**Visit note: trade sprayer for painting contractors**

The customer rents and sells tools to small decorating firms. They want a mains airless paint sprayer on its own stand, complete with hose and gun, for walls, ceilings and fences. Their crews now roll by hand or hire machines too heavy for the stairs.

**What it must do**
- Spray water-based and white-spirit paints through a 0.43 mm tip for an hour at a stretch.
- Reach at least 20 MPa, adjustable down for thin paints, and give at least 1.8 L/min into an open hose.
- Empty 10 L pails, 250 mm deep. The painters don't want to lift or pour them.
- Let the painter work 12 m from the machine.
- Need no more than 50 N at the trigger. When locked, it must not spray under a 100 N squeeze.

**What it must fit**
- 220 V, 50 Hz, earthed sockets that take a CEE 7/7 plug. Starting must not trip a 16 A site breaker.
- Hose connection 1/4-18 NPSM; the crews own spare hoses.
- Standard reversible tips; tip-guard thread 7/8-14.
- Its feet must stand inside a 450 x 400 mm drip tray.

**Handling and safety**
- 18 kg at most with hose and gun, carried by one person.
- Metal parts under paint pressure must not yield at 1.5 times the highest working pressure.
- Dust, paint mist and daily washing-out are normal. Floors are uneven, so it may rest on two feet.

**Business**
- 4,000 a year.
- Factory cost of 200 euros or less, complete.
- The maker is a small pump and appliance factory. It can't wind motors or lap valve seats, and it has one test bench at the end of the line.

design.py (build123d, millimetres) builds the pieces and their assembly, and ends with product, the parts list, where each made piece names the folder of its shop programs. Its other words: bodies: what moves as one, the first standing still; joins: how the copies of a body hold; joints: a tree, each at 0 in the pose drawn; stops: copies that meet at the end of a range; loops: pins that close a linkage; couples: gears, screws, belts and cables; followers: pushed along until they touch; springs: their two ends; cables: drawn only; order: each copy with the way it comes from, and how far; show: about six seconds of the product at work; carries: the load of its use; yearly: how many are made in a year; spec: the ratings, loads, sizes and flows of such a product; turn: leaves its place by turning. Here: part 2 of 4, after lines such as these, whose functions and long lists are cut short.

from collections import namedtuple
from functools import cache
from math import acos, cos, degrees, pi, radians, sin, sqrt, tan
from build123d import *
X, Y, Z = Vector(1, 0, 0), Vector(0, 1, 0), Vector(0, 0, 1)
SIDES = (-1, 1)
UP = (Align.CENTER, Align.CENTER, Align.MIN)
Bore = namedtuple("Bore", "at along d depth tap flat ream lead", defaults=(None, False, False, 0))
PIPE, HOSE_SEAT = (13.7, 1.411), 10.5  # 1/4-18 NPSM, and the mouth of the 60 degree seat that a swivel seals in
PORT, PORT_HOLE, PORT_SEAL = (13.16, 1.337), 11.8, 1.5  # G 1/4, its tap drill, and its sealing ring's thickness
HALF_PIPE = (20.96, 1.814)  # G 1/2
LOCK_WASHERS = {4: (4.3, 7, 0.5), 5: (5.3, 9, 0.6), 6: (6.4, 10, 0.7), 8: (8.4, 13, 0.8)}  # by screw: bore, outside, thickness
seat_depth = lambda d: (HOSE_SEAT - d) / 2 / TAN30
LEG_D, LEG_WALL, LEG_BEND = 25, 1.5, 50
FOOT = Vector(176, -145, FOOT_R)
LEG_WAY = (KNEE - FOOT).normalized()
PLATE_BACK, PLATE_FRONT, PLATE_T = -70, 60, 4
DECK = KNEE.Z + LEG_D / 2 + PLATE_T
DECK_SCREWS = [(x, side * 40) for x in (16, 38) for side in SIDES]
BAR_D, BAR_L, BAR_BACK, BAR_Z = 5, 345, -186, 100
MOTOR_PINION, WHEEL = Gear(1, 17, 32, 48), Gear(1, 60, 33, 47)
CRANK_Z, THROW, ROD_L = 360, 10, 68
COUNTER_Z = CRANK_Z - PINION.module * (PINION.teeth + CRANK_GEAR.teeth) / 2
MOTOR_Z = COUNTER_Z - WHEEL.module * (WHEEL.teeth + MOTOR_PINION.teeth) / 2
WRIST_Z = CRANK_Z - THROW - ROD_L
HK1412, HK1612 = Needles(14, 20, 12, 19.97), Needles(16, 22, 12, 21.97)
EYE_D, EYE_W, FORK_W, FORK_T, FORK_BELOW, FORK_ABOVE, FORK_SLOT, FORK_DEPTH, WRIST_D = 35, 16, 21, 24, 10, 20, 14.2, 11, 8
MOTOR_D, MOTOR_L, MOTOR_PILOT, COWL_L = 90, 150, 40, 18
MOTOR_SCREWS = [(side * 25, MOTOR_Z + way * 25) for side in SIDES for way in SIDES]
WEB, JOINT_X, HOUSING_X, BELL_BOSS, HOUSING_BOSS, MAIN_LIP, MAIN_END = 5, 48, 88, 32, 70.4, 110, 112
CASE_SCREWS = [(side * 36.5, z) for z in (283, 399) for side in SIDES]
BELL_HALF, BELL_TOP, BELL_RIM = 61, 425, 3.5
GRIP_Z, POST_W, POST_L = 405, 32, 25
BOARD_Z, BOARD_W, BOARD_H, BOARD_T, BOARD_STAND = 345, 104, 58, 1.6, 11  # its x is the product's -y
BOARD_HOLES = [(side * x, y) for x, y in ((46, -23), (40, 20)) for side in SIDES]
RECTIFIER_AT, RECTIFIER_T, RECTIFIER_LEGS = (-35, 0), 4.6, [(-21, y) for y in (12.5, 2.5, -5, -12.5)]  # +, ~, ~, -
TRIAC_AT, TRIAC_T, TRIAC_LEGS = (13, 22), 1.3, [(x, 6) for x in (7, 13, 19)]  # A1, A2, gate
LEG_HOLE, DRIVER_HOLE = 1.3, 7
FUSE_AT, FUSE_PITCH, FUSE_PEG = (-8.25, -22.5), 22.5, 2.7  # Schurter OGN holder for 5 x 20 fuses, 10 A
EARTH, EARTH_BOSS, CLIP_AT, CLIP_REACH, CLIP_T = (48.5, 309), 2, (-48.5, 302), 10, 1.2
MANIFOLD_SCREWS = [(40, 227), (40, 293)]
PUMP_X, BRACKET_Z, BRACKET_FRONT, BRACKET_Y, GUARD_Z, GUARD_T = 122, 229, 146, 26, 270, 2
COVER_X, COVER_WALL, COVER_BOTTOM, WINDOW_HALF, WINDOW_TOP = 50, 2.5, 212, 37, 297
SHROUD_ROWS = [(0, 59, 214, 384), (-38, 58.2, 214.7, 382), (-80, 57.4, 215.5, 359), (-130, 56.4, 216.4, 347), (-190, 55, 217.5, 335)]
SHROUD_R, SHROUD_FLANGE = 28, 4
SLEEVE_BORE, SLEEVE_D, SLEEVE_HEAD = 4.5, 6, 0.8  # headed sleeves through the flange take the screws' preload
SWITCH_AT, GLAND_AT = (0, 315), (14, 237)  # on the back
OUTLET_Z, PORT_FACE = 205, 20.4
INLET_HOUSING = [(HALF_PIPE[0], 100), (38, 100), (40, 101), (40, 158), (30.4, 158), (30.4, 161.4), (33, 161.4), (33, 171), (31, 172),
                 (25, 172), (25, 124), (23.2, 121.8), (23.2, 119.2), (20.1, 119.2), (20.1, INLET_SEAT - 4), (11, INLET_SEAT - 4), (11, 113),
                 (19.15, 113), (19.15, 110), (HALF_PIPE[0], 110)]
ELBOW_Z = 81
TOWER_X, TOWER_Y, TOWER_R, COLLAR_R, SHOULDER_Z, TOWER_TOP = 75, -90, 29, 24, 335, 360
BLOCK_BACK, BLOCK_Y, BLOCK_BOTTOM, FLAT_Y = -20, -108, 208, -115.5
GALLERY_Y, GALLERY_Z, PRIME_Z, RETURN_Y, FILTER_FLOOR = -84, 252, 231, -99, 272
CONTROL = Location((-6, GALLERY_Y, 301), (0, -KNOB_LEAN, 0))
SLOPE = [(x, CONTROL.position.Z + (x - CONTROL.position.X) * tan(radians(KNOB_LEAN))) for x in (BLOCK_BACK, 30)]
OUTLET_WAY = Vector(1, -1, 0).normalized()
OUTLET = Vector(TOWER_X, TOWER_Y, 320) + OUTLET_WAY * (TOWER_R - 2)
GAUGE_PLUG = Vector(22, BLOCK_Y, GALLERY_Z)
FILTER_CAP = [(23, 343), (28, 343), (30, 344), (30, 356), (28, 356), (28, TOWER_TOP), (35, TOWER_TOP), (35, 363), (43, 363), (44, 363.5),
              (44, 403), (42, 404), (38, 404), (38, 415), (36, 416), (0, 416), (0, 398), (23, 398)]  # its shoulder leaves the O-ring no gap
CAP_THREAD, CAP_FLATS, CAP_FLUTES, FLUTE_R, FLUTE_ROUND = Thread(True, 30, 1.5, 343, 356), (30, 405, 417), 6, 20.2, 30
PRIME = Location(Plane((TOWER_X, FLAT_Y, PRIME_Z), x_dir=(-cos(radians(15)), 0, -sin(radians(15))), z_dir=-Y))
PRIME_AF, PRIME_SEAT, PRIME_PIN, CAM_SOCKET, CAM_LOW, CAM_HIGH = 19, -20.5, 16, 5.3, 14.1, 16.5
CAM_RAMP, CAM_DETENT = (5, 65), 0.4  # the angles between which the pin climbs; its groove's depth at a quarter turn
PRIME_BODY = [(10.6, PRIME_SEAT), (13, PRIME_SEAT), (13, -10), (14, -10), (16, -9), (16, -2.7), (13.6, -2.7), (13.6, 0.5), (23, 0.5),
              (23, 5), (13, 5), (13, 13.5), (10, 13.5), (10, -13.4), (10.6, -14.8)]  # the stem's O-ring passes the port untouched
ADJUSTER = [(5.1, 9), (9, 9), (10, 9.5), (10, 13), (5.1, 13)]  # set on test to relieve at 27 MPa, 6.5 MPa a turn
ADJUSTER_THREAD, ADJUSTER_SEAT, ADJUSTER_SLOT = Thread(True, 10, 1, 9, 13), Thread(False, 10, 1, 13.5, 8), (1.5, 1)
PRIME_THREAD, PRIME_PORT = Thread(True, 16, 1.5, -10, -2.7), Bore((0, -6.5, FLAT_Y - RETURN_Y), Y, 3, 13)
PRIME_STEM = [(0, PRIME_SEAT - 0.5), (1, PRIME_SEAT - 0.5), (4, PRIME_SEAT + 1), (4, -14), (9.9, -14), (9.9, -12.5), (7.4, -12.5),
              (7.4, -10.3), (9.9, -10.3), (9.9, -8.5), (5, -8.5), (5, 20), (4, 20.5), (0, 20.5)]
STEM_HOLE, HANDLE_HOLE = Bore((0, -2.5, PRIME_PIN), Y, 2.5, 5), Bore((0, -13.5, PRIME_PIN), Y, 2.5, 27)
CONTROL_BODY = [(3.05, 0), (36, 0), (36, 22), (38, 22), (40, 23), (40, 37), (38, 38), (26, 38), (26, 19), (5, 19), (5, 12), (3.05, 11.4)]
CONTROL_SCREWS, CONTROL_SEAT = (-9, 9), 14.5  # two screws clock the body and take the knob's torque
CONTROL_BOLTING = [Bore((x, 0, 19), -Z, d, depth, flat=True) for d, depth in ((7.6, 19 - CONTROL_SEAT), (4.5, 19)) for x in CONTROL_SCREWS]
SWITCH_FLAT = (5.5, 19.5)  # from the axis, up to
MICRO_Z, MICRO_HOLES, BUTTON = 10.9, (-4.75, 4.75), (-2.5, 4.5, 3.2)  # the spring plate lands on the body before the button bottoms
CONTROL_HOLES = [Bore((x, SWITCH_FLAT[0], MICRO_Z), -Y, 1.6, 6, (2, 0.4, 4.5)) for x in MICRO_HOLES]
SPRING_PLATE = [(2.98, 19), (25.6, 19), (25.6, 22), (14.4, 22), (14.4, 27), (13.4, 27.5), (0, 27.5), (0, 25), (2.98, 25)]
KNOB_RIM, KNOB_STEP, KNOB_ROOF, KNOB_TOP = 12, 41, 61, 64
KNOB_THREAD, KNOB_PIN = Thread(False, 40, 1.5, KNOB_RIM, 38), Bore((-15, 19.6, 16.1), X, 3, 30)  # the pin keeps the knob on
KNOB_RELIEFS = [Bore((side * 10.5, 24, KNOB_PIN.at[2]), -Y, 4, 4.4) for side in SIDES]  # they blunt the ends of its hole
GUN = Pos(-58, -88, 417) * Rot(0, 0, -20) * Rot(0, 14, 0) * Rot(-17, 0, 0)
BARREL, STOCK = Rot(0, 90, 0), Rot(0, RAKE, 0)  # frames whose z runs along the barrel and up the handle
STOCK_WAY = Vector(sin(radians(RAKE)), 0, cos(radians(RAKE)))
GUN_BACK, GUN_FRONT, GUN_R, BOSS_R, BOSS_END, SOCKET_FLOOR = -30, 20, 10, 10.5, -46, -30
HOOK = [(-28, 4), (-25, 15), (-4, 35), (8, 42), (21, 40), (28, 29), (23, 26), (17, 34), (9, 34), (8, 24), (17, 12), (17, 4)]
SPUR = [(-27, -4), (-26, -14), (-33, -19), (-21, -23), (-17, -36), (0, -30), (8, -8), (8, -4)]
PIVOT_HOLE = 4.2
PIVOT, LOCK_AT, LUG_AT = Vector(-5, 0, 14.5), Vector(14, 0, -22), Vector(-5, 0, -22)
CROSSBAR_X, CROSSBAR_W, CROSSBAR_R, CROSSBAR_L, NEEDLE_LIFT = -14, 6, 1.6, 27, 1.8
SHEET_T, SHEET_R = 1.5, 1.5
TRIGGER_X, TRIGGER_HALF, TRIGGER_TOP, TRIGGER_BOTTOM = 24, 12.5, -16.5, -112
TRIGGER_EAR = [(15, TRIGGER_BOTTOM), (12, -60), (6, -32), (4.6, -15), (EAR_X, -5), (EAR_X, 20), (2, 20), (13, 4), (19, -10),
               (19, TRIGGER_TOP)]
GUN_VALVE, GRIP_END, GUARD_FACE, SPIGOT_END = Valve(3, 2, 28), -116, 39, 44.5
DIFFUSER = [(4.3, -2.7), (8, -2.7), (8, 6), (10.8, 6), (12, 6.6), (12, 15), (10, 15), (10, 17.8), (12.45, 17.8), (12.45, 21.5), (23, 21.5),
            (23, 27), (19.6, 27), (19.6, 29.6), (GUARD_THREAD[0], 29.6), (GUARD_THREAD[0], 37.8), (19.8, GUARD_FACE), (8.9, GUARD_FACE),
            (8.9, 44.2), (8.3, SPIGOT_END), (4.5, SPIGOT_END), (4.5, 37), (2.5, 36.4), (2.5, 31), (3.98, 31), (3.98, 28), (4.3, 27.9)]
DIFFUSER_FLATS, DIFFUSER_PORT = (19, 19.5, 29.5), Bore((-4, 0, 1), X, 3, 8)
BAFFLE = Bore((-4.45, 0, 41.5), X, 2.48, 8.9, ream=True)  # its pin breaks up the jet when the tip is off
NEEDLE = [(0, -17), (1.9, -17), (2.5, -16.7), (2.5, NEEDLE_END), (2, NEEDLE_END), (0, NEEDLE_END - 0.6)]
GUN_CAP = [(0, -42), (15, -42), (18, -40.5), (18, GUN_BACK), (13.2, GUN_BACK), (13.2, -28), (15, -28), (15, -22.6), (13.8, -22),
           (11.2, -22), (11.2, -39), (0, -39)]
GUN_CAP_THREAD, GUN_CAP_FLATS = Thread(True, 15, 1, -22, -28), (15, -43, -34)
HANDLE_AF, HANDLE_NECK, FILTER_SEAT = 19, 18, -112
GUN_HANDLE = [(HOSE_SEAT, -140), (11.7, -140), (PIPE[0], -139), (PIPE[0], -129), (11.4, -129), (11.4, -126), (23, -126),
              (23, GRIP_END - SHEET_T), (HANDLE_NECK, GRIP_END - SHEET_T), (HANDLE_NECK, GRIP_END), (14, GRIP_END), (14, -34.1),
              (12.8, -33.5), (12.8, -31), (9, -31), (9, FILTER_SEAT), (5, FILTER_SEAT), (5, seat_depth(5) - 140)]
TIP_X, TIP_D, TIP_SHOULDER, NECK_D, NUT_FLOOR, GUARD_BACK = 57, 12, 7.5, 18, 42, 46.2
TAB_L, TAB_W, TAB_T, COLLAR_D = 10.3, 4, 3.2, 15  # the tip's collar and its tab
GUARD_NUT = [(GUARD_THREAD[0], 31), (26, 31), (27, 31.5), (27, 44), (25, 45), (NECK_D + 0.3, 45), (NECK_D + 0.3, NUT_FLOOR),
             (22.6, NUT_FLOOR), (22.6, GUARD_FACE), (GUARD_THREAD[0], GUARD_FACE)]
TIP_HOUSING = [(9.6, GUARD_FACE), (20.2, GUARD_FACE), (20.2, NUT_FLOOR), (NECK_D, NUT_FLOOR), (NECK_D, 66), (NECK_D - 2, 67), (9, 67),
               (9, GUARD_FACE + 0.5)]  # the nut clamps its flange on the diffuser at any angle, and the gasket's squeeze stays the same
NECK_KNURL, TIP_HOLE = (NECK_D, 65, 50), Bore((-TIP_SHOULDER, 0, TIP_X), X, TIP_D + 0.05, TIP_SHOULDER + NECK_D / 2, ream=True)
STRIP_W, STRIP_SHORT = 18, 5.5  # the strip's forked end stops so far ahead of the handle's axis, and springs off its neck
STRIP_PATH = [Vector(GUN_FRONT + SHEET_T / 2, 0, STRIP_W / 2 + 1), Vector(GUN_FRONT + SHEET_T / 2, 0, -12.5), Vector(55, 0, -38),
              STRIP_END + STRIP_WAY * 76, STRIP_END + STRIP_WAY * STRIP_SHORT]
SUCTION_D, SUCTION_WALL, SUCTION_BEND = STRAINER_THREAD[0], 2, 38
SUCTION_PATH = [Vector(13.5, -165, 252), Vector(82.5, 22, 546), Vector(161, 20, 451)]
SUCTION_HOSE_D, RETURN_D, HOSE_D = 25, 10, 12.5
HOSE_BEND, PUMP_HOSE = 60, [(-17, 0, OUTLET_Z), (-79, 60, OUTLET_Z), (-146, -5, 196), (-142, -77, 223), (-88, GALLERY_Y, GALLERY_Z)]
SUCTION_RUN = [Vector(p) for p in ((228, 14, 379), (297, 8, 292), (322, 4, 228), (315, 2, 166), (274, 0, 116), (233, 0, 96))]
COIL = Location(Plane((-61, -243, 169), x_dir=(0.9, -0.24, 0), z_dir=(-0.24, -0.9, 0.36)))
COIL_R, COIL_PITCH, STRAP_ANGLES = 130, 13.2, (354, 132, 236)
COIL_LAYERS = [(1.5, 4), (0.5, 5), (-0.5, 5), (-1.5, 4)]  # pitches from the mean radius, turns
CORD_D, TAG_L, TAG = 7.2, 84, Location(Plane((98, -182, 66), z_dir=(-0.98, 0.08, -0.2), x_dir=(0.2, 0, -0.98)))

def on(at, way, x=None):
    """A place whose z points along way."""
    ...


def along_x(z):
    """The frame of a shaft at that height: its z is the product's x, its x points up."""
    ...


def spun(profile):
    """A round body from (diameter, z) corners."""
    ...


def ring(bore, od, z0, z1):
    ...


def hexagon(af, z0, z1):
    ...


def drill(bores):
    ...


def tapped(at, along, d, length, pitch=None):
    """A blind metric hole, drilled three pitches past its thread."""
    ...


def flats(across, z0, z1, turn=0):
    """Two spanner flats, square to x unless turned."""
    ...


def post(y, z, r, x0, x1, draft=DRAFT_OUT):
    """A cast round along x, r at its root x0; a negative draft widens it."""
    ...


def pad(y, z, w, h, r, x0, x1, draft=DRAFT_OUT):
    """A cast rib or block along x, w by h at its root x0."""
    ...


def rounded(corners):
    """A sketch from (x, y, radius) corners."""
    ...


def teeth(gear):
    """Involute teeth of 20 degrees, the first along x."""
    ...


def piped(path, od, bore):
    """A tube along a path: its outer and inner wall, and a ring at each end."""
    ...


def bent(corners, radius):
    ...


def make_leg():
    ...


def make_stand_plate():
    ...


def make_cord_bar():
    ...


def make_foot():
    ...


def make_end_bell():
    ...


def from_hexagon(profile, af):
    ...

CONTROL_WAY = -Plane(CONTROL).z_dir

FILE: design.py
TOWER_BORES = [Bore((TOWER_X, TOWER_Y, TOWER_TOP), -Z, 31.4, 4, flat=True, lead=1),
               Bore((TOWER_X, TOWER_Y, TOWER_TOP), -Z, 28.5, 23, (30, 1.5, 19.5), flat=True),
               Bore((TOWER_X, TOWER_Y, TOWER_TOP), -Z, 26, TOWER_TOP - FILTER_FLOOR, flat=True)]

MANIFOLD_FACE = [*(b for x, z in MANIFOLD_SCREWS
                   for b in (Bore((x, BLOCK_Y, z), Y, 15, 10, flat=True), Bore((x, BLOCK_Y, z), Y, 9, -BLOCK_Y - BELL_HALF))),
                 Bore(GAUGE_PLUG, Y, 13, 1, flat=True), Bore(GAUGE_PLUG, Y, 9, 13, (10, 1, 10.5)),
                 Bore(GAUGE_PLUG, Y, 5, GALLERY_Y - BLOCK_Y), Bore(PRIME.position, Y, 16.5, 2.6, flat=True, lead=0.6),
                 Bore(PRIME.position, Y, 14.5, 4 - PRIME_SEAT, (16, 1.5, 12.5), flat=True),
                 Bore(PRIME.position, Y, 4, GALLERY_Y - FLAT_Y)]
MANIFOLD_INLET = Vector(BLOCK_BACK, GALLERY_Y, GALLERY_Z)
RETURN_PORT, RISER = Vector(TOWER_X, RETURN_Y, BLOCK_BOTTOM), Vector(TOWER_X, GALLERY_Y, BLOCK_BOTTOM)
MANIFOLD_END = [Bore(MANIFOLD_INLET, X, PORT_HOLE, 16, (*PORT, 12)), Bore(MANIFOLD_INLET, X, 8.5, TOWER_X - BLOCK_BACK + 1)]
MANIFOLD_UNDER = [*(Bore(port, Z, 9, 12, (10, 1, 10)) for port in (RETURN_PORT, RISER)),
                  Bore(RETURN_PORT, Z, 5, PRIME_Z - BLOCK_BOTTOM - 3), Bore(RISER, Z, 6, FILTER_FLOOR - BLOCK_BOTTOM + 1)]
MANIFOLD_SLOPE = [Bore(CONTROL.position, CONTROL_WAY, 6.3, 2.7, flat=True, lead=0.6), Bore(CONTROL.position, CONTROL_WAY, 4.5, 53),
                  *(tapped((CONTROL * Pos(x, 0, 0)).position, CONTROL_WAY, 4, 12) for x in CONTROL_SCREWS)]
MANIFOLD_OUTLET = [Bore(OUTLET + OUTLET_WAY * 2, -OUTLET_WAY, 21, 2, flat=True),
                   Bore(OUTLET, -OUTLET_WAY, PORT_HOLE, 22, (*PORT, 19.4), flat=True)]


def manifold_section():
    with BuildSketch() as section:
        with Locations((TOWER_X, TOWER_Y)):
            Circle(TOWER_R)
        Polygon((BLOCK_BACK, BLOCK_Y), (TOWER_X, BLOCK_Y), (TOWER_X, -BELL_HALF), (BLOCK_BACK, -BELL_HALF), align=None)
        with Locations((TOWER_X, FLAT_Y - 5)):
            Rectangle(60, 10, mode=Mode.SUBTRACT)
    return section.sketch


def make_manifold():
    with BuildPart() as manifold:
        with BuildSketch(Plane.XY.offset(BLOCK_BOTTOM)):
            add(manifold_section())
        extrude(amount=TOWER_TOP - BLOCK_BOTTOM)
        with Locations((TOWER_X, TOWER_Y, 0)):
            add(spun([(2 * TOWER_R + 0.1, SLOPE[1][1]), (240, SLOPE[1][1]), (240, TOWER_TOP), (2 * COLLAR_R, TOWER_TOP),
                      (2 * COLLAR_R, SHOULDER_Z + TOWER_R - COLLAR_R), (2 * TOWER_R + 0.1, SHOULDER_Z - 0.05)]), mode=Mode.SUBTRACT)
        with BuildSketch(Plane.XZ):
            Polygon(*SLOPE, (BLOCK_BACK, SLOPE[1][1]), align=None)
        extrude(amount=130, mode=Mode.SUBTRACT)
        drill(TOWER_BORES + MANIFOLD_FACE + MANIFOLD_END + MANIFOLD_UNDER + MANIFOLD_SLOPE + MANIFOLD_OUTLET)
    return manifold.part


def make_filter_cap():
    with BuildPart() as cap:
        add(spun(FILTER_CAP))
        flats(*CAP_FLATS, 90)
        with PolarLocations(FLUTE_R + FLUTE_ROUND, CAP_FLUTES, 30):
            Cylinder(FLUTE_ROUND, 900, mode=Mode.SUBTRACT)
    return cap.part


def make_prime_body():
    with BuildPart() as body:
        add(from_hexagon(PRIME_BODY, PRIME_AF))
        drill([PRIME_PORT])
    return body.part


def make_prime_stem():
    with BuildPart() as stem:
        add(spun(PRIME_STEM))
        drill([STEM_HOLE])
    return stem.part


def make_relief_adjuster():
    width, depth = ADJUSTER_SLOT
    with BuildPart() as adjuster:
        add(spun(ADJUSTER))
        with Locations((0, 0, ADJUSTER_THREAD.z1)):
            Box(12, width, 2 * depth, mode=Mode.SUBTRACT)
    return adjuster.part


def sector(r0, r1, a0, a1, z0, z1):
    with BuildPart() as part:
        with BuildSketch(Plane.XZ.rotated((0, 0, a0))):
            Polygon((r0, z0), (r1, z0), (r1, z1), (r0, z1), align=None)
        revolve(axis=Axis.Z, revolution_arc=a1 - a0)
    return part.part


def make_prime_cam():
    with BuildPart() as cam:
        add(spun([(13.4, 0), (27.4, 0), (27, 8), (19.4, 8), (19, CAM_HIGH), (13.8, CAM_HIGH)]))
        with BuildSketch(Plane.XY.offset(CAM_SOCKET)):
            RegularPolygon(PRIME_AF / 2 + 0.1, 6, major_radius=False)  # keyed on the valve body
        extrude(amount=-CAM_SOCKET, taper=-1, mode=Mode.SUBTRACT)
        for side in SIDES:  # the ramps are radial, so that the pin bears across the whole ring
            for z, angle in zip((CAM_LOW, CAM_HIGH), CAM_RAMP):
                with BuildSketch(Plane.XY.offset(z)):
                    Polygon((0, 0), *[(Y * 20 * side).rotate(Axis.Z, k * angle) for k in (-1, 0, 1)], align=None)
            loft(ruled=True, mode=Mode.SUBTRACT)
        with Locations(on((0, 0, CAM_HIGH - CAM_DETENT + 1.5), X)):
            Cylinder(1.5, 24, mode=Mode.SUBTRACT)  # detent
        add(sector(9.5, 13, 40, 100, 8, 11.8))  # stop
    return cam.part


def prime_handle_moulding():
    with BuildPart() as handle:
        add(spun([(0, 8.3), (26.6, 8.3), (27, PRIME_PIN), (26.6, 24), (24.6, 25), (0, 25)]))
        with BuildSketch(Plane.XY.offset(PRIME_PIN)):
            add(rounded([(8, -6, 0), (43, -3, 2.6), (43, 3, 2.6), (8, 6, 0)]))
        extrude(amount=6, taper=2)
        with BuildSketch(Plane.XY.offset(PRIME_PIN + 6)):
            add(rounded([(15, -2.6, 1), (40, -1, 0.9), (40, 1, 0.9), (15, 2.6, 1)]))
        extrude(amount=-3, taper=3, mode=Mode.SUBTRACT)
        add(spun([(0, 8.3), (20.2, 8.3), (19.8, 22), (0, 22)]), mode=Mode.SUBTRACT)
        add(sector(9, 15, 40, 190, 8.3, 12.2), mode=Mode.SUBTRACT)  # a quarter turn past the stop
    return handle.part


def make_prime_handle():
    with BuildPart() as handle:
        add(prime_handle_moulding())
        drill([HANDLE_HOLE])
    return handle.part


def make_control_body():
    y, top = SWITCH_FLAT
    with BuildPart() as body:
        add(spun(CONTROL_BODY))
        with Locations((0, y + 10, 0)):
            Box(50, 20, top, align=UP, mode=Mode.SUBTRACT)
        drill(CONTROL_BOLTING + CONTROL_HOLES)
    return body.part


def make_spring_plate():
    return spun(SPRING_PLATE)


KNOB_BORE = [(0, KNOB_RIM), (40, KNOB_RIM), (40, KNOB_THREAD.z1), (40.4, KNOB_THREAD.z1), (40.4, KNOB_STEP), (0, KNOB_STEP)]

def knob_moulding():
    with BuildPart() as knob:
        add(spun([(0, KNOB_RIM), (47.5, KNOB_RIM), (47, KNOB_RIM + 9), (44, KNOB_TOP - 6), (38, KNOB_TOP), (0, KNOB_TOP)]))
        for k in range(6):  # finger flutes
            with Locations(Rot(0, 0, 60 * k) * Pos(37.2, 0, KNOB_RIM + 10) * Rot(0, -2.6, 0)):
                Cylinder(15, 50, align=UP, mode=Mode.SUBTRACT)
        add(spun([(0, KNOB_RIM), (38.2, KNOB_RIM), (37.6, KNOB_STEP), (36.4, KNOB_STEP), (35.6, KNOB_ROOF - 3), (30, KNOB_ROOF),
                  (0, KNOB_ROOF)]), mode=Mode.SUBTRACT)
        add(spun([(20.6, KNOB_ROOF), (21, KNOB_ROOF - 3), (23.6, KNOB_ROOF - 3), (24, KNOB_ROOF)]))  # centres the spring
    return knob.part


def make_pressure_knob():
    with BuildPart() as knob:
        add(knob_moulding())
        add(spun(KNOB_BORE), mode=Mode.SUBTRACT)
        drill([KNOB_PIN, *KNOB_RELIEFS])
    return knob.part

def make_suction_tube():
    return piped(bent(SUCTION_PATH, SUCTION_BEND), SUCTION_D, SUCTION_D - 2 * SUCTION_WALL)


def make_board():
    with BuildPart() as board:
        with BuildSketch():
            x, y = BOARD_W / 2, BOARD_H / 2
            add(rounded([(-x, -y, 3), (x, -y, 3), (x, y, 20), (-x, y, 20)]))
            for d, places in ((3.2, BOARD_HOLES), (DRIVER_HOLE, (RECTIFIER_AT, TRIAC_AT)), (LEG_HOLE, RECTIFIER_LEGS + TRIAC_LEGS),
                              (FUSE_PEG, [FUSE_AT])):
                with Locations(*places):
                    Circle(d / 2, mode=Mode.SUBTRACT)
        extrude(amount=BOARD_T)
    return board.part


# ---------------------------------------------------------------- gun

GUN_NOSE = [Bore((GUN_FRONT, 0, 0), -X, 12.5, 5, flat=True, lead=0.7),
            Bore((GUN_FRONT, 0, 0), -X, 11, GUN_FRONT + 3, (12, 1, 15), flat=True), Bore((-3, 0, 0), -X, 5, 1.8, flat=True, lead=0.4),
            Bore((GUN_FRONT, 0, 0), -X, 2.6, GUN_FRONT + 11)]
GUN_TAIL = [Bore((GUN_BACK, 0, 0), X, 14, 11, (15, 1, 9), flat=True), Bore((GUN_BACK, 0, 0), X, 11.5, 14, flat=True)]
GUN_SOCKET = [Bore(STOCK_WAY * BOSS_END, STOCK_WAY, 13, SOCKET_FLOOR - BOSS_END, (14, 1, 14.4), flat=True),
              Bore(STOCK_WAY * BOSS_END, STOCK_WAY, 4, -BOSS_END - 4)]
GUN_PIVOT = Bore(PIVOT - Y * BOSS_R, Y, 4.1, 2 * BOSS_R)
GUN_WINDOW = (CROSSBAR_X - NEEDLE_LIFT / 2 + 0.5, CROSSBAR_W + NEEDLE_LIFT + 1, CROSSBAR_W + 0.2)  # middle, length, height


def gun_forging():
    with BuildPart() as body:
        add(spun([(0, GUN_BACK - 2), (2 * GUN_R, GUN_BACK - 1.1), (2 * GUN_R, GUN_FRONT + 1.1), (0, GUN_FRONT + 2)]).moved(BARREL))
        add(spun([(0, BOSS_END - 2), (2 * BOSS_R, BOSS_END - 1.1), (2 * BOSS_R, -14), (15, -3), (0, -3)]).moved(STOCK))
        for outline, half in ((HOOK, 5), (SPUR, 7)):
            with BuildSketch(Plane.XZ):
                add(rounded([(x, z, 1.5) for x, z in outline]))
            extrude(amount=half, taper=4, both=True)
        for at, d, half in ((PIVOT, 11, BOSS_R), (LUG_AT, 8.6, 15)):
            add(spun([(0, -half), (d - 0.11 * half, -half), (d, 0), (d - 0.11 * half, half), (0, half)]).moved(on(at, Y)))
    return body.part


def make_gun_body():
    x, length, height = GUN_WINDOW
    with BuildPart() as body:
        add(gun_forging())
        for end in (on((GUN_FRONT, 0, 0), X), on((GUN_BACK, 0, 0), -X), on(STOCK_WAY * BOSS_END, -STOCK_WAY)):
            with Locations(end):
                Cylinder(11, 3, align=UP, mode=Mode.SUBTRACT)
        drill(GUN_NOSE + GUN_TAIL + GUN_SOCKET + [GUN_PIVOT])
        with BuildSketch(Plane.XZ):
            with Locations((x, 0)):
                RectangleRounded(length, height, CROSSBAR_R)
        extrude(amount=12, both=True, mode=Mode.SUBTRACT)
    return body.part


def make_diffuser():
    with BuildPart() as diffuser:
        add(spun(DIFFUSER))
        flats(*DIFFUSER_FLATS, 90)
        drill([DIFFUSER_PORT, BAFFLE])
    return diffuser.part


def make_needle():
    return spun(NEEDLE)


CROSSBAR_HOLE = Bore((CROSSBAR_W / 2, 0, 0), -X, 2.05, CROSSBAR_W + 2, (2.5, 0.45, CROSSBAR_W + 1))


def make_crossbar():
    with BuildPart() as bar:
        with BuildSketch(Plane.XZ):
            RectangleRounded(CROSSBAR_W, CROSSBAR_W, CROSSBAR_R)
        extrude(amount=CROSSBAR_L / 2, both=True)
        drill([CROSSBAR_HOLE])
    return bar.part


def make_gun_cap():
    with BuildPart() as cap:
        add(spun(GUN_CAP))
        flats(*GUN_CAP_FLATS, 90)
    return cap.part


def make_gun_handle():
    return from_hexagon(GUN_HANDLE, HANDLE_AF)


def make_gun_grip():
    length = BOSS_END - GRIP_END
    with BuildPart() as grip:
        add(spun([(13.8, 0), (25, 0), (24.6, 9), (22.8, 10), (21.4, length), (13.8, length)]))  # a plain heel below the ribs
        with PolarLocations(11.2, 18):
            add(spun([(0, 5), (2, 5), (1.6, length - 5), (0, length - 4)]).moved(Rot(0, -0.65, 0)))
    return grip.part


LOCK_T, LOCK_L, LOCK_HUB, LOCK_GAP, STOP_R, STOP_HEAD, DETENT_R, DETENT = 2.5, 15, 8.5, 0.85, 7.5, 3.8, 6, 0.3
LOCK_HOLES = [Bore(LOCK_AT + off - Y * TRIGGER_HALF, Y, d, SHEET_T, tap, flat=True) for off, d, tap in (
    (Vector(), PIVOT_HOLE, None), (-Z * DETENT_R, 1.5, None), (-X * DETENT_R, 1.5, None), (Z * STOP_R, 1.6, (2, 0.4, SHEET_T)))]
BALL_SEAT = Bore((DETENT_R, 0, 0), Z, 1.95, 1.3)


def trigger_outline():
    front = [(TRIGGER_X + 1, TRIGGER_TOP, 0), (TRIGGER_X + 1, TRIGGER_BOTTOM, 0)]
    return rounded([(x, z, r) for (x, z), r in zip(TRIGGER_EAR, (4, 60, 30, 3, 1, 5.5, 8, 20, 8, 0))] + front)


def make_trigger():
    with BuildPart() as trigger:
        with BuildSketch(Plane.XY.offset(TRIGGER_BOTTOM)):
            with Locations((TRIGGER_X - 30, 0)):
                RectangleRounded(60, 2 * TRIGGER_HALF, SHEET_R + SHEET_T)
                RectangleRounded(60 - 2 * SHEET_T, 2 * (TRIGGER_HALF - SHEET_T), SHEET_R, mode=Mode.SUBTRACT)
        extrude(amount=140)
        with BuildSketch(Plane.XZ):
            add(trigger_outline())
        extrude(amount=20, both=True, mode=Mode.INTERSECT)
        drill([Bore(PIVOT - Y * 15, Y, PIVOT_HOLE, 30), *LOCK_HOLES])
    return trigger.part


def lock_outline():
    with BuildSketch() as outline:
        add(rounded([(0, -6.5, 0), (LOCK_L + 1, -5, 0), (LOCK_L + 1, 5, 0), (0, 6.5, 0)]))
        Circle(LOCK_L, mode=Mode.INTERSECT)
        fillet(outline.vertices().filter_by_position(Axis.X, 10, LOCK_L - 0.1), 1.5)
        Circle(LOCK_HUB)
        SlotArc(CenterArc((0, 0), STOP_R, 180, 90), STOP_HEAD, mode=Mode.SUBTRACT)
        Circle(2.1, mode=Mode.SUBTRACT)
    return outline.sketch


def make_trigger_lock():
    with BuildPart() as lock:
        extrude(lock_outline(), LOCK_T, Z)
        drill([BALL_SEAT])
    return lock.part


STRIP_HOLES = [Bore((GUN_FRONT, 0, 0), X, 13.4, SHEET_T, flat=True),
               Bore(STOCK_WAY * GRIP_END, -STOCK_WAY, HANDLE_NECK + 0.2, SHEET_T, flat=True)]


def make_trigger_guard():
    with BuildPart() as guard:
        with BuildSketch(Plane.XZ):
            with BuildLine():
                FilletPolyline(*[(p.X, p.Z) for p in STRIP_PATH], radius=SHEET_R + SHEET_T / 2)
            trace(line_width=SHEET_T)
        extrude(amount=STRIP_W / 2, both=True)
        drill(STRIP_HOLES)
    return guard.part


def make_guard_nut():
    return spun(GUARD_NUT)


def make_tip_housing():
    with BuildPart() as housing:
        add(spun(TIP_HOUSING))
        with Locations((-TIP_SHOULDER - 5, 0, GUARD_BACK)):
            Box(10, NECK_D, 30, align=UP, mode=Mode.SUBTRACT)  # the tip's collar sits on this flat
        drill([TIP_HOLE])
    return housing.part


GUARD_BASE, GUARD_TOP = 40, 15
GUARD_MOUTH = [(66.5, -14.2, 1.5), (73, -16.4, 12), (95, -20.7, 0), (95, 20.7, 0), (73, 16.4, 12), (66.5, 14.2, 1.5)]


def guard_rooms():
    """Cored from behind: the housing's seat; the slot for the tip's tab, whose floor stops it both ways; the tab's way in; pockets."""
    with BuildPart() as rooms:
        add(ring(0, NECK_D - 0.1, GUARD_BACK, GUARD_MOUTH[0][0]).moved(BARREL))
        split(bisect_by=Plane.XY.offset(TIP_SHOULDER), keep=Keep.BOTTOM)
        add(pad(0, TIP_SHOULDER + TAB_T / 2, 2 * TAB_L + 1.4, TAB_T + 0.8, 0.6, GUARD_BACK, TIP_X + TAB_W / 2))
        add(pad(0, GUARD_TOP, TAB_W + 1, 12, 0.6, GUARD_BACK, TIP_X))
        pocket = spun([(23.4, GUARD_BACK), (34.8, GUARD_BACK), (34.4, 54.5), (27.4, 64), (24, 64)]).moved(BARREL)
        for y, z, w, h, floor in ((17.5, -10, 20, 30, 65), (18, 5, 10, 10, 56), (4, -15, 12, 12, 48.8)):
            add([pocket & pad(side * y, z, w, h, 1, GUARD_BACK, floor) for side in SIDES])
    return rooms.part


def guard_mouth():
    """Cored from the front: the room between the wings, and two pockets behind the stops."""
    with BuildPart() as mouth:
        with BuildSketch(Plane.XZ):
            add(rounded(GUARD_MOUTH))
            with Locations((GUARD_MOUTH[2][0], 0)):
                Rectangle(40, 2 * GUARD_MOUTH[3][1], align=(Align.MIN, Align.CENTER))
        extrude(amount=40, both=True)
        add([post(side * 10.3, 8, 2.2, GUARD_MOUTH[0][0], 62, 2) for side in SIDES])
    return mouth.part


def make_tip_guard():
    with BuildPart() as base:
        add(spun([(0, GUARD_BACK), (GUARD_BASE - 2, GUARD_BACK), (GUARD_BASE, 48), (GUARD_BASE, 55), (33, 62), (0, 62)]).moved(BARREL))
        split(bisect_by=Plane.XY.offset(GUARD_TOP), keep=Keep.BOTTOM)
    with BuildPart() as guard:
        with BuildSketch(Plane.XZ):
            add(rounded([(52, -12, 6), (64, -18, 20), (94, -24.5, 0), (94, 24.5, 0), (64, 18, 20), (52, 12, 6)]))
        extrude(amount=20, both=True)
        with BuildSketch():
            add(rounded([(50, -13, 0), (66, -17, 20), (92, -16, 14), (92, 16, 14), (66, 17, 20), (50, 13, 0)]))
        extrude(amount=26, taper=1.5, both=True, mode=Mode.INTERSECT)
        add(spun([(0, 50), (27, 50), (37, 66), (58, 90), (58, 95), (0, 95)]).moved(BARREL), mode=Mode.INTERSECT)
        add(base.part)
        add([guard_mouth(), guard_rooms()], mode=Mode.SUBTRACT)
        with BuildSketch():
            with Locations((78, 0)):
                RectangleRounded(14, 19, 6)
        extrude(amount=26, taper=-1.5, both=True, mode=Mode.SUBTRACT)
        with Locations((TIP_X, 0, 0)):
            add(spun([(0, -26), (TIP_D + 1.2, -26), (TIP_D + 0.2, 0), (TIP_D + 0.2, TIP_SHOULDER - 0.3),
                      (COLLAR_D + 0.3, TIP_SHOULDER - 0.3), (COLLAR_D + 0.9, 26), (0, 26)]), mode=Mode.SUBTRACT)
    return guard.part


# ---------------------------------------------------------------- bought parts

@cache
def make_cap_screw(d, length):  # ISO 4762
    head, socket = {2: (3.8, 1.5), 4: (7, 3), 5: (8.5, 4), 6: (10, 5), 8: (13, 6)}[d]
    with BuildPart() as screw:
        add(spun([(0, -length), (0.8 * d, -length), (d, 0.1 * d - length), (d, 0), (head, 0), (head, 0.9 * d),
                  (head - 0.2 * d, d), (0, d)]))
        add(hexagon(socket, 0.45 * d, d), mode=Mode.SUBTRACT)
    return screw.part


@cache
def make_pan_screw(d, length):  # ISO 7045
    head, high = {2: (4, 1.6), 3: (5.6, 2.4), 4: (8, 3.1)}[d]
    with BuildPart() as screw:
        add(spun([(0, -length), (0.8 * d, -length), (d, 0.1 * d - length), (d, 0), (head, 0), (head, 0.45 * high),
                  (0.85 * head, 0.8 * high), (0.6 * head, high), (0, high)]))
        with Locations(Pos(0, 0, high), Pos(0, 0, high) * Rot(0, 0, 90)):
            Box(d, 0.22 * d, 1.1 * high, mode=Mode.SUBTRACT)
    return screw.part


@cache
def make_lock_washer(d):  # pressed flat, its ribs left out
    bore, od, t = LOCK_WASHERS[d]
    return ring(bore, od, 0, t)


def make_lock_nut():  # ISO 10511 M4
    return from_hexagon([(4, 0), (7, 0), (8.1, 0.4), (8.1, 2.8), (6.6, 3.2), (5.6, 5), (4, 5)], 7)


def make_pin(d, length):  # a spring pin is drawn solid and closed to its hole
    return spun([(0, 0), (0.8 * d, 0), (d, 0.1 * d), (d, length - 0.1 * d), (0.8 * d, length), (0, length)])


def make_shroud_sleeve():  # its knurl is left out
    top = SHROUD_FLANGE + SLEEVE_HEAD
    return spun([(SLEEVE_BORE, 0), (SLEEVE_D - 0.4, 0), (SLEEVE_D, 0.5), (SLEEVE_D, SHROUD_FLANGE), (8, SHROUD_FLANGE), (8, top),
                 (SLEEVE_BORE, top)])


def make_o_ring(bore, cord):
    with BuildPart() as seal:
        Torus((bore + cord) / 2, cord / 2)
    return seal.part


def make_ball(d):
    with BuildPart() as ball:
        Sphere(d / 2)
    return ball.part


def make_needles(size):
    return ring(size.bore + 0.02, size.od, 0, size.length)


def make_packing(rod, bore, z0, z1, lips):  # drawn as one ring with its lips free
    step = (z1 - z0) / lips
    edge = [(ease, z0 + step * (k + t)) for k in range(lips) for ease, t in ((0.5, 0), (-0.5, 0.4), (-0.5, 0.8))] + [(0.5, z1)]
    return spun([(bore - ease, z) for ease, z in edge] + [(rod + ease, z) for ease, z in reversed(edge)])


def make_motor():
    with BuildPart() as motor:
        add(spun([(15.1, -MOTOR_L), (MOTOR_D - 4, -MOTOR_L), (MOTOR_D, 2 - MOTOR_L), (MOTOR_D, 0), (MOTOR_PILOT - 0.04, 0),
                  (MOTOR_PILOT - 0.04, 3), (15.1, 3)]))
        back = -MOTOR_L - COWL_L
        add(spun([(0, back), (MOTOR_D - 6, back), (MOTOR_D, back + 3), (MOTOR_D, 3 - MOTOR_L), (MOTOR_D - 3, 3 - MOTOR_L),
                  (MOTOR_D - 3, back + 3.6), (MOTOR_D - 7.2, back + 1.5), (0, back + 1.5)]))  # the cowl keeps the leads off the fan
        with Locations((0, 0, back)):
            with PolarLocations(26, 18):
                Box(24, 3, 4, mode=Mode.SUBTRACT)
        drill(tapped((z - MOTOR_Z, y, 0), -Z, 6, 12) for y, z in MOTOR_SCREWS)
    return motor.part


def make_motor_shaft():
    with BuildPart() as shaft:
        add(spun([(0, -MOTOR_L - 14), (24, -MOTOR_L - 14), (24, -MOTOR_L - 0.2), (15, -MOTOR_L - 0.2), (15, 3.2), (19, 3.2), (19, 20),
                  (14, 22), (14, MOTOR_PINION.z1), (0, MOTOR_PINION.z1)]))
        add(teeth(MOTOR_PINION))
        with Locations((0, 0, -MOTOR_L - 8)):  # fan
            with PolarLocations(24, 7):
                Box(28, 1.5, 12, rotation=(30, 0, 0))
    return shaft.part


def make_wrist_pin():
    h = FORK_T / 2
    return spun([(0, -h - 3), (WRIST_D - 1.2, -h - 3), (WRIST_D, -h - 2), (WRIST_D, -h - 1.05), (6, -h - 1.05), (6, -h - 0.3),
                 (WRIST_D, -h - 0.3), (WRIST_D, h), (12, h), (12, h + 2.5), (0, h + 2.5)])


def make_e_clip():  # DIN 6799 6
    with BuildPart() as clip:
        add(ring(6, 12, 0, 0.7))
        with Locations((4, 0, 0)):
            Box(8, 5.3, 2, mode=Mode.SUBTRACT)
    return clip.part


def make_nipple():  # G 1/4 into the port, 1/4 NPSM for the hose
    return from_hexagon([(6, -10), (PORT[0], -10), (PORT[0], 0), (20, 0), (20, 5), (PIPE[0], 5), (PIPE[0], 16), (HOSE_SEAT, 16),
                         (6, 16 - seat_depth(6))], 17)


def make_return_barb():
    return from_hexagon([(4, -8), (10, -8), (10, 1), (17, 1), (17, 5), (7, 5), (7, 14), (7.8, 14), (6, 17), (4, 17)], 14)


def make_outlet_cap():
    return spun([(PIPE[0], 6), (18, 6), (18, 8), (17, 8), (16.4, 17), (12, 20), (8, 20), (7, 22), (0, 22), (0, 16), (PIPE[0], 16)])


def hose_end():
    """Swivel nut, cone nose and crimped sleeve; the nipple's end lies at z = 0."""
    with BuildPart() as end:
        add(from_hexagon([(PIPE[0], -10), (17, -10), (19.6, -9), (19.6, 2), (15, 5), (6, 5), (6, -seat_depth(7)), (7, -seat_depth(7)),
                          (HOSE_SEAT, 0), (PIPE[0], 0)], 17))
        add(ring(6, 10, 5, 8))
        add(spun([(6, 8), (15, 8), (15, 26), (HOSE_D, 26), (HOSE_D, 10), (6, 10)]))
    return end.part


PORTS = [on((PUMP_X - PORT_FACE, 0, OUTLET_Z), -X, Z), on(MANIFOLD_INLET, -X, Z), on(OUTLET, OUTLET_WAY, Z)]

PUMP_NIPPLE, BLOCK_NIPPLE, OUTLET_NIPPLE = (port * Pos(0, 0, PORT_SEAL) for port in PORTS)


def make_pump_hose():
    return piped(bent([PUMP_NIPPLE.position - X * 26, *PUMP_HOSE, BLOCK_NIPPLE.position - X * 26], HOSE_BEND), HOSE_D, 6)


def make_spring_guard():  # its coils are drawn as rings
    coils = [(d, 5 * k + z) for k in range(22) for d, z in ((HOSE_D + 1, 0), (HOSE_D + 4, 0.6), (HOSE_D + 4, 1.8), (HOSE_D + 1, 2.4))]
    return spun([(HOSE_D, 0), *coils, (HOSE_D, coils[-1][1])])


def make_strap():
    with BuildPart() as strap:
        with BuildSketch(Plane.XZ):
            corners = [(x * COIL_PITCH, side * (turns - 1) / 2 * COIL_PITCH) for side, layers in ((-1, COIL_LAYERS[::-1]), (1, COIL_LAYERS))
                       for x, turns in layers]
            inside = offset(Polygon(*corners, align=None), HOSE_D / 2, mode=Mode.PRIVATE)
            offset(amount=HOSE_D / 2 + 1)
            add(inside, mode=Mode.SUBTRACT)
        extrude(amount=5, both=True)
    return strap.part


TUBE_WAY = (SUCTION_PATH[2] - SUCTION_PATH[1]).normalized()

STRAINER_WAY = (SUCTION_PATH[0] - SUCTION_PATH[1]).normalized()
BARB = Vector(PUMP_X + 16, 0, ELBOW_Z)


@cache
def suction_path():
    with BuildLine() as path:
        Spline(*[SUCTION_PATH[2] + TUBE_WAY * s for s in (-34, -24, -14, -4, 6, 16)], *SUCTION_RUN,
               *[BARB + X * s for s in (40, 30, 20, 10, 0)], tangents=(TUBE_WAY, -X))
    return path.wire()


def tie_place(near, toward, d):
    """On the suction line, with x toward the return tube."""
    path = min((suction_path(), bent(SUCTION_PATH, SUCTION_BEND)), key=lambda w: w.distance_to(near))
    at = path.closest_points(near)[0]
    way = path.tangent_at(at)
    side = (Vector(toward) - way * way.dot(Vector(toward))).normalized()
    return on(at, way, side)


TIES = [((233, 0, 96), (0, -0.5, 1), SUCTION_HOSE_D), ((228, 14, 379), (-0.5, -1, -0.4), SUCTION_HOSE_D),
        ((69, -14, 489), (1, -0.5, 0), SUCTION_D)]


def make_return_tube():
    low, middle, high = ([(tie_place(*tie) * Pos((tie[2] + RETURN_D) / 2 + 0.06 * abs(s), 0, s)).position for s in (8, 0, -8)]
                         for tie in TIES)
    with BuildLine() as path:
        Spline(*[RETURN_PORT - Z * down for down in (5, 11, 17)], (84, -104, 177), (108, -112, 170), (141, -95, 150), (153, -52, 118),
               (190, -24, 104), *low, (281, -12, 150), (306, -10, 218), (286, -10, 290), *middle, (192, -4, 434), (174, -5, 477),
               (137, -6, 512), (105, -16, 512), *high, (82, -54, 448), tangents=(-Z, STRAINER_WAY))
    return piped(path.wire(), RETURN_D, 7)


def make_cable_tie(d):
    with BuildPart() as tie:
        for grow, mode in ((1, Mode.ADD), (0, Mode.SUBTRACT)):
            r0, r1, apart = d / 2 + grow, RETURN_D / 2 + grow, (d + RETURN_D) / 2
            s = (r0 - r1) / apart
            c = sqrt(1 - s * s)
            with BuildSketch():
                Circle(r0)
                with Locations((apart, 0)):
                    Circle(r1)
                Polygon((r0 * s, -r0 * c), (apart + r1 * s, -r1 * c), (apart + r1 * s, r1 * c), (r0 * s, r0 * c), align=None)
            extrude(amount=1.8, both=True, mode=mode)
        with Locations((d / 2 + RETURN_D + 2.6, 0, 0)):
            Box(4.5, 6, 6)
    return tie.part


def make_hose_clamp(d, width):
    with BuildPart() as clamp:
        add(ring(d - 0.3, d + 1.3, -width / 2, width / 2))
        with Locations(on((d / 2 + 3.4, 0, 0), Y)):
            add(spun([(0, -7), (7, -7), (7, 5), (4, 5), (4, 7), (7, 7), (7, 10), (0, 10)]))
    return clamp.part


def make_elbow():
    top = INLET_HOUSING[0][1] - ELBOW_Z
    with BuildPart() as elbow:
        Sphere(12)
        add(spun([(0, 0), (24, 0), (24, top - 5), (28, top - 5), (28, top - 1.6), (HALF_PIPE[0], top - 1.6), (HALF_PIPE[0], top + 9),
                  (0, top + 9)]))
        add(spun([(0, 0), (24, 0), (24, 16), (SUCTION_D, 16), (SUCTION_D, 37), (20.2, 37), (17, 43), (0, 43)]).moved(BARREL))
        drill([Bore((0, 0, top + 9), -Z, 14, top + 12), Bore((43, 0, 0), -X, 13, 43)])
    return elbow.part


def make_strainer():
    with BuildPart() as strainer:
        add(spun([(SUCTION_D, -12), (27, -12), (42, -5), (44, 0), (44, 14), (0, 14), (0, 12.5), (41, 12.5), (41, 1), (16, 1), (16, 0),
                  (SUCTION_D, 0)]))
        with Locations((0, 0, 13)):
            with GridLocations(5, 0, 6, 1):
                Box(2.5, 26, 4, mode=Mode.SUBTRACT)
    return strainer.part


def make_filter(d, length, flange):
    """A mesh tube, open at its flanged end."""
    with BuildPart() as mesh:
        add(spun([(d - 2.4, 0), (flange, 0), (flange, 2), (d, 2), (d, length), (0, length), (0, length - 1.5), (d - 2.4, length - 1.5)]))
        with Locations(Pos(0, 0, length / 2), Pos(0, 0, length / 2) * Rot(0, 0, 90)):
            Box(2 * d, d / 4, length - 14, mode=Mode.SUBTRACT)
    return mesh.part


def make_gauge_plug():
    with BuildPart() as plug:
        add(spun([(0, -8), (9, -8), (10, -7.5), (10, 0), (0, 0)]))
        add(hexagon(5, -4, 0), mode=Mode.SUBTRACT)
    return plug.part


def make_tip():  # its carbide orifice is drawn as a plain hole
    with BuildPart() as tip:
        add(spun([(0, -16), (TIP_D - 1, -16), (TIP_D, -15.5), (TIP_D, TIP_SHOULDER), (COLLAR_D, TIP_SHOULDER),
                  (COLLAR_D, TIP_SHOULDER + TAB_T), (TIP_D, TIP_SHOULDER + TAB_T), (TIP_D, 24), (0, 24)]))
        with Locations((0, TAB_L / 2, TIP_SHOULDER)):
            Box(TAB_W, TAB_L, TAB_T, align=UP)
        drill([Bore((-TIP_D / 2, 0, 0), X, 2, TIP_D), Bore((TIP_D / 2, 0, 0), -X, 6, 2)])
    return tip.part


def make_tip_flag():
    with BuildPart() as flag:
        add(spun([(TIP_D, 19), (16, 19), (16, 26), (0, 26), (0, 24), (TIP_D, 24)]))
        with BuildSketch(Plane.XZ):
            Polygon((-22, 25), (10, 25), (10, 23.5), (21, 30), (10, 38), (10, 35), (-22, 37), (-18, 31), align=None)
        extrude(amount=2.5, both=True)
    return flag.part


def make_tip_saddle():
    with BuildPart() as saddle:
        add(ring(2.5, 8.9, SPIGOT_END + 2.5, TIP_X - 4))
        drill([TIP_HOLE._replace(d=TIP_D)])
    return saddle.part


def make_microswitch():
    with BuildPart() as case:
        with Locations((0, 2.2, 3.2)):
            Box(19.8, 10.2, 6.4)
        with Locations((0, -5, 3.2)):
            Box(19, 4.4, 5.6)  # potted leads
        drill([*(Bore((x, 0, 0), Z, 2.35, 6.4) for x in MICRO_HOLES), Bore(Vector(BUTTON) - Y * 0.2, Y, 2.1, 3.2, flat=True)])
    return case.part


def make_rocker_housing():
    with BuildPart() as housing:
        with Locations((0, 0, 1)):
            Box(21, 24, 2)
        with Locations((0, 0, -6.25)):
            Box(18.9, 21.7, 12.5)
        with BuildSketch(Plane.XZ):  # snap wedges
            Polygon((9.4, -COVER_WALL), (10.2, -COVER_WALL - 0.1), (9.4, -8), align=None)
            mirror(about=Plane.YZ)
        extrude(amount=4.8, both=True)
        with Locations((0, 0, -4.6)):
            Box(16.9, 20.3, 10, align=UP, mode=Mode.SUBTRACT)
        with Locations(*[(x, y, -16.25) for x, y in ROCKER_TABS]):
            Box(0.8, 4.8, 7.5)
        drill([Bore((0, -10.6, 1), Y, 1.3, 21.2, flat=True)])
    return housing.part


ROCKER_TABS = [(x, side * 5.5) for x in (0, 7) for side in SIDES]


def make_rocker():
    with BuildPart() as rocker:
        with BuildSketch(Plane.XZ):
            Circle(8.3)
            Polygon((0, 1.3), (8.3, 2.8), (8.3, -2), (-8.3, -2), (-8.3, 2.8), align=None, mode=Mode.INTERSECT)
        extrude(amount=10, both=True)
        Cylinder(0.6, 21.1, rotation=(90, 0, 0))
    return rocker.part


def formed_leg(root, pad):
    """It leaves the case level, and turns up through the board."""
    with BuildPart() as leg:
        with BuildSketch(Plane.XY.offset(2.6)):
            SlotCenterPoint((Vector(root) + Vector(pad)) / 2, pad, 1.1)
        extrude(amount=0.6)
        with Locations((*pad, 2.8)):
            Cylinder(0.5, BOARD_STAND + BOARD_T - 1.3, align=UP)
    return leg.part


def make_rectifier():
    with BuildPart() as bridge:
        with Locations(RECTIFIER_AT):
            Box(20, 30, RECTIFIER_T, align=UP)
            Cylinder(1.6, RECTIFIER_T, align=UP, mode=Mode.SUBTRACT)
        add([formed_leg((x - 5, y), (x, y)) for x, y in RECTIFIER_LEGS])
    return bridge.part


def make_triac():  # TO-220
    x, y = TRIAC_AT
    with BuildPart() as triac:
        for middle, length, thick in ((y - 5, 15.6, TRIAC_T), (y - 8.3, 9, 4.5)):
            with Locations((x, middle)):
                Box(10, length, thick, align=UP)
        with Locations(TRIAC_AT):
            Cylinder(1.85, TRIAC_T, align=UP, mode=Mode.SUBTRACT)
        add([formed_leg((x + 2.54 * k, y - 12.5), pad) for k, pad in zip((-1, 0, 1), TRIAC_LEGS)])
    return triac.part


def make_lead_clip():  # drawn shut
    with BuildPart() as clip:
        with BuildSketch(Plane.XZ):
            with Locations((CLIP_REACH, 2 + CLIP_T)):
                Circle(2 + CLIP_T)
            Polygon((-5, 0), (CLIP_REACH, 0), (CLIP_REACH, 2 * CLIP_T), (-5, 2 * CLIP_T), align=None)
            with Locations((CLIP_REACH, 2 + CLIP_T)):
                Circle(2, mode=Mode.SUBTRACT)
        extrude(amount=5, both=True)
        Cylinder(2.2, 10, mode=Mode.SUBTRACT)
    return clip.part


def make_gland():
    with BuildPart() as gland:
        add(spun([(7.2, -8), (16, -8), (16, 0), (21, 0), (21, 3.5), (15, 3.5), (15, 5.5), (21, 5.5), (21, 19), (15, 25), (7.2, 25)]))
    return gland.part


def make_plug():  # CEE 7/7, its cord leaving sideways
    with BuildPart() as plug:
        with BuildSketch():
            Circle(18.4)
            with GridLocations(0, 40.4, 1, 2):
                Rectangle(9, 10, mode=Mode.SUBTRACT)
            with GridLocations(36.8, 0, 2, 1):
                Rectangle(2.4, 5)
        extrude(amount=17.5)
        add(spun([(0, 17.5), (38, 17.5), (36, 24), (24, 30), (0, 31)]))
        add(spun([(0, 10), (15, 10), (12, 42), (0, 42)]).moved(on((0, 0, 22), Y)))
        with Locations(*[(side * 6, y, 22) for side, y in zip(SIDES * 2, (23, 27, 31, 35))]):  # staggered slots let the sleeve bend
            Box(9, 1.6, 16, mode=Mode.SUBTRACT)
        drill([Bore((0, -10, 0), Z, 5.2, 16, flat=True)])
    return plug.part


def make_plug_contacts():
    with BuildPart() as contacts:
        with GridLocations(19, 0, 2, 1):
            add(spun([(0, -19), (2.6, -19), (4.8, -17.5), (4.8, 0), (0, 0)]))
        with Locations((0, -10, -0.3)):
            Box(10, 11, 0.6)
            Cylinder(2.6, 1, mode=Mode.SUBTRACT)
        with Locations((0, -15.6, 7), (0, 15.6, 7)):
            Box(5, 0.8, 14)
    return contacts.part


def make_cord_tag():
    with BuildPart() as tag:
        add(ring(CORD_D, CORD_D + 0.8, 0, TAG_L))
        with Locations((CORD_D / 2 + 0.2, 0, 0)):
            Box(14, 0.8, TAG_L, align=(Align.MIN, Align.CENTER, Align.MIN))
    return tag.part


def make_ring_terminal():
    with BuildPart() as terminal:
        add(ring(4.3, 8, 0, 0.8))
        with Locations((-6, 0, 0.4)):
            Box(7, 3.5, 0.8)
        add(ring(2, 4.5, 8, 17).moved(on((0, 0, 2.3), -X)))
    return terminal.part


# ---------------------------------------------------------------- places

PUMP, TOWER = Pos(PUMP_X, 0, 0), Pos(TOWER_X, TOWER_Y, 0)
MOTOR, COUNTER, CRANK = along_x(MOTOR_Z), along_x(COUNTER_Z), along_x(CRANK_Z)
HALF_TURN = Rot(0, 0, 180)
CON_ROD, WRIST = (on((PUMP_X, 0, z), X, Z) for z in (CRANK_Z - THROW, WRIST_Z))
HANDLE = on((-POST_L, 0, GRIP_Z), -X, Z)
BOARD, SINK, CLIP = on((-BOARD_STAND, 0, BOARD_Z), -X, -Y), on((0, 0, BOARD_Z), -X, -Y), on((0, *CLIP_AT), -X, Z)
ROCKER = on((SHROUD_ROWS[-1][0], *SWITCH_AT), -X, Z)
GLAND = on((SHROUD_ROWS[-1][0], *GLAND_AT), -X, Z)
MICRO = CONTROL * on((0, SWITCH_FLAT[0], MICRO_Z), Y, -X)
FEET = [Vector(a * FOOT.X, b * FOOT.Y, FOOT.Z) for a in SIDES for b in SIDES]
FOOT_WAYS = [Vector(a * LEG_WAY.X, b * LEG_WAY.Y, LEG_WAY.Z) for a in SIDES for b in SIDES]
LEG_SIDE = X.cross(LEG_WAY).normalized()
BAR_AT = FOOT + LEG_WAY * ((BAR_Z - FOOT.Z) / LEG_WAY.Z - 6.5) + LEG_SIDE * (LEG_D + BAR_D) / 2
STRAPS = [COIL * Rot(0, 0, turn) * Pos(COIL_R, 0, 0) for turn in STRAP_ANGLES]
BORE, BUTT, TIP = GUN * BARREL, GUN * STOCK, GUN * Pos(TIP_X, 0, 0)
LOCK = GUN * on(LOCK_AT - Y * TRIGGER_HALF, -Y, -Z)
DECK_SEATS, MOTOR_SEATS = [on((x, y, DECK - PLATE_T), -Z) for x, y in DECK_SCREWS], [on((WEB, y, z), X) for y, z in MOTOR_SCREWS]
CASE_SEATS, EARTH_SEAT = [on((HOUSING_X + WEB, y, z), X) for y, z in CASE_SCREWS], on((-EARTH_BOSS - 0.8, *EARTH), -X)
MANIFOLD_SEATS = [on((x, BLOCK_Y + 10, z), -Y) for x, z in MANIFOLD_SCREWS]
ON_WASHER = {d: Pos(0, 0, t) for d, (bore, od, t) in LOCK_WASHERS.items()}

if __name__ == "__main__":
    leg, foot, nipple, end, strap = make_leg(), make_foot(), make_nipple(), hose_end(), make_strap()
    dowel, small_needles, small_shim = make_pin(5, 16), make_needles(HK1412), ring(14.1, 26, 0, 1)
    lock_nut, hose_tie = make_lock_nut(), make_cable_tie(SUCTION_HOSE_D)
    assembly = Compound(children=[
        *[Rot(0, 0, turn) * leg for turn in (0, 180)],  # Leg
        Pos(0, 0, DECK - PLATE_T) * make_stand_plate(),  # Stand plate-1
        on((BAR_BACK, BAR_AT.Y, BAR_AT.Z), X) * make_cord_bar(),  # Cord bar-1
        *[on(at, way) * foot for at, way in zip(FEET, FOOT_WAYS)],  # Foot
        Pos() * make_end_bell(),  # End bell-1
        *[seat * make_lock_washer(6) for seat in DECK_SEATS],  # Deck washer
        *[seat * ON_WASHER[6] * make_cap_screw(6, 16) for seat in DECK_SEATS],  # Deck screw
        MOTOR * make_motor(),  # Motor-1
        MOTOR * HALF_TURN * make_motor_shaft(),  # Motor shaft-1
        *[seat * make_lock_washer(6) for seat in MOTOR_SEATS],  # Motor washer
        *[seat * ON_WASHER[6] * make_cap_screw(6, 16) for seat in MOTOR_SEATS],  # Motor screw
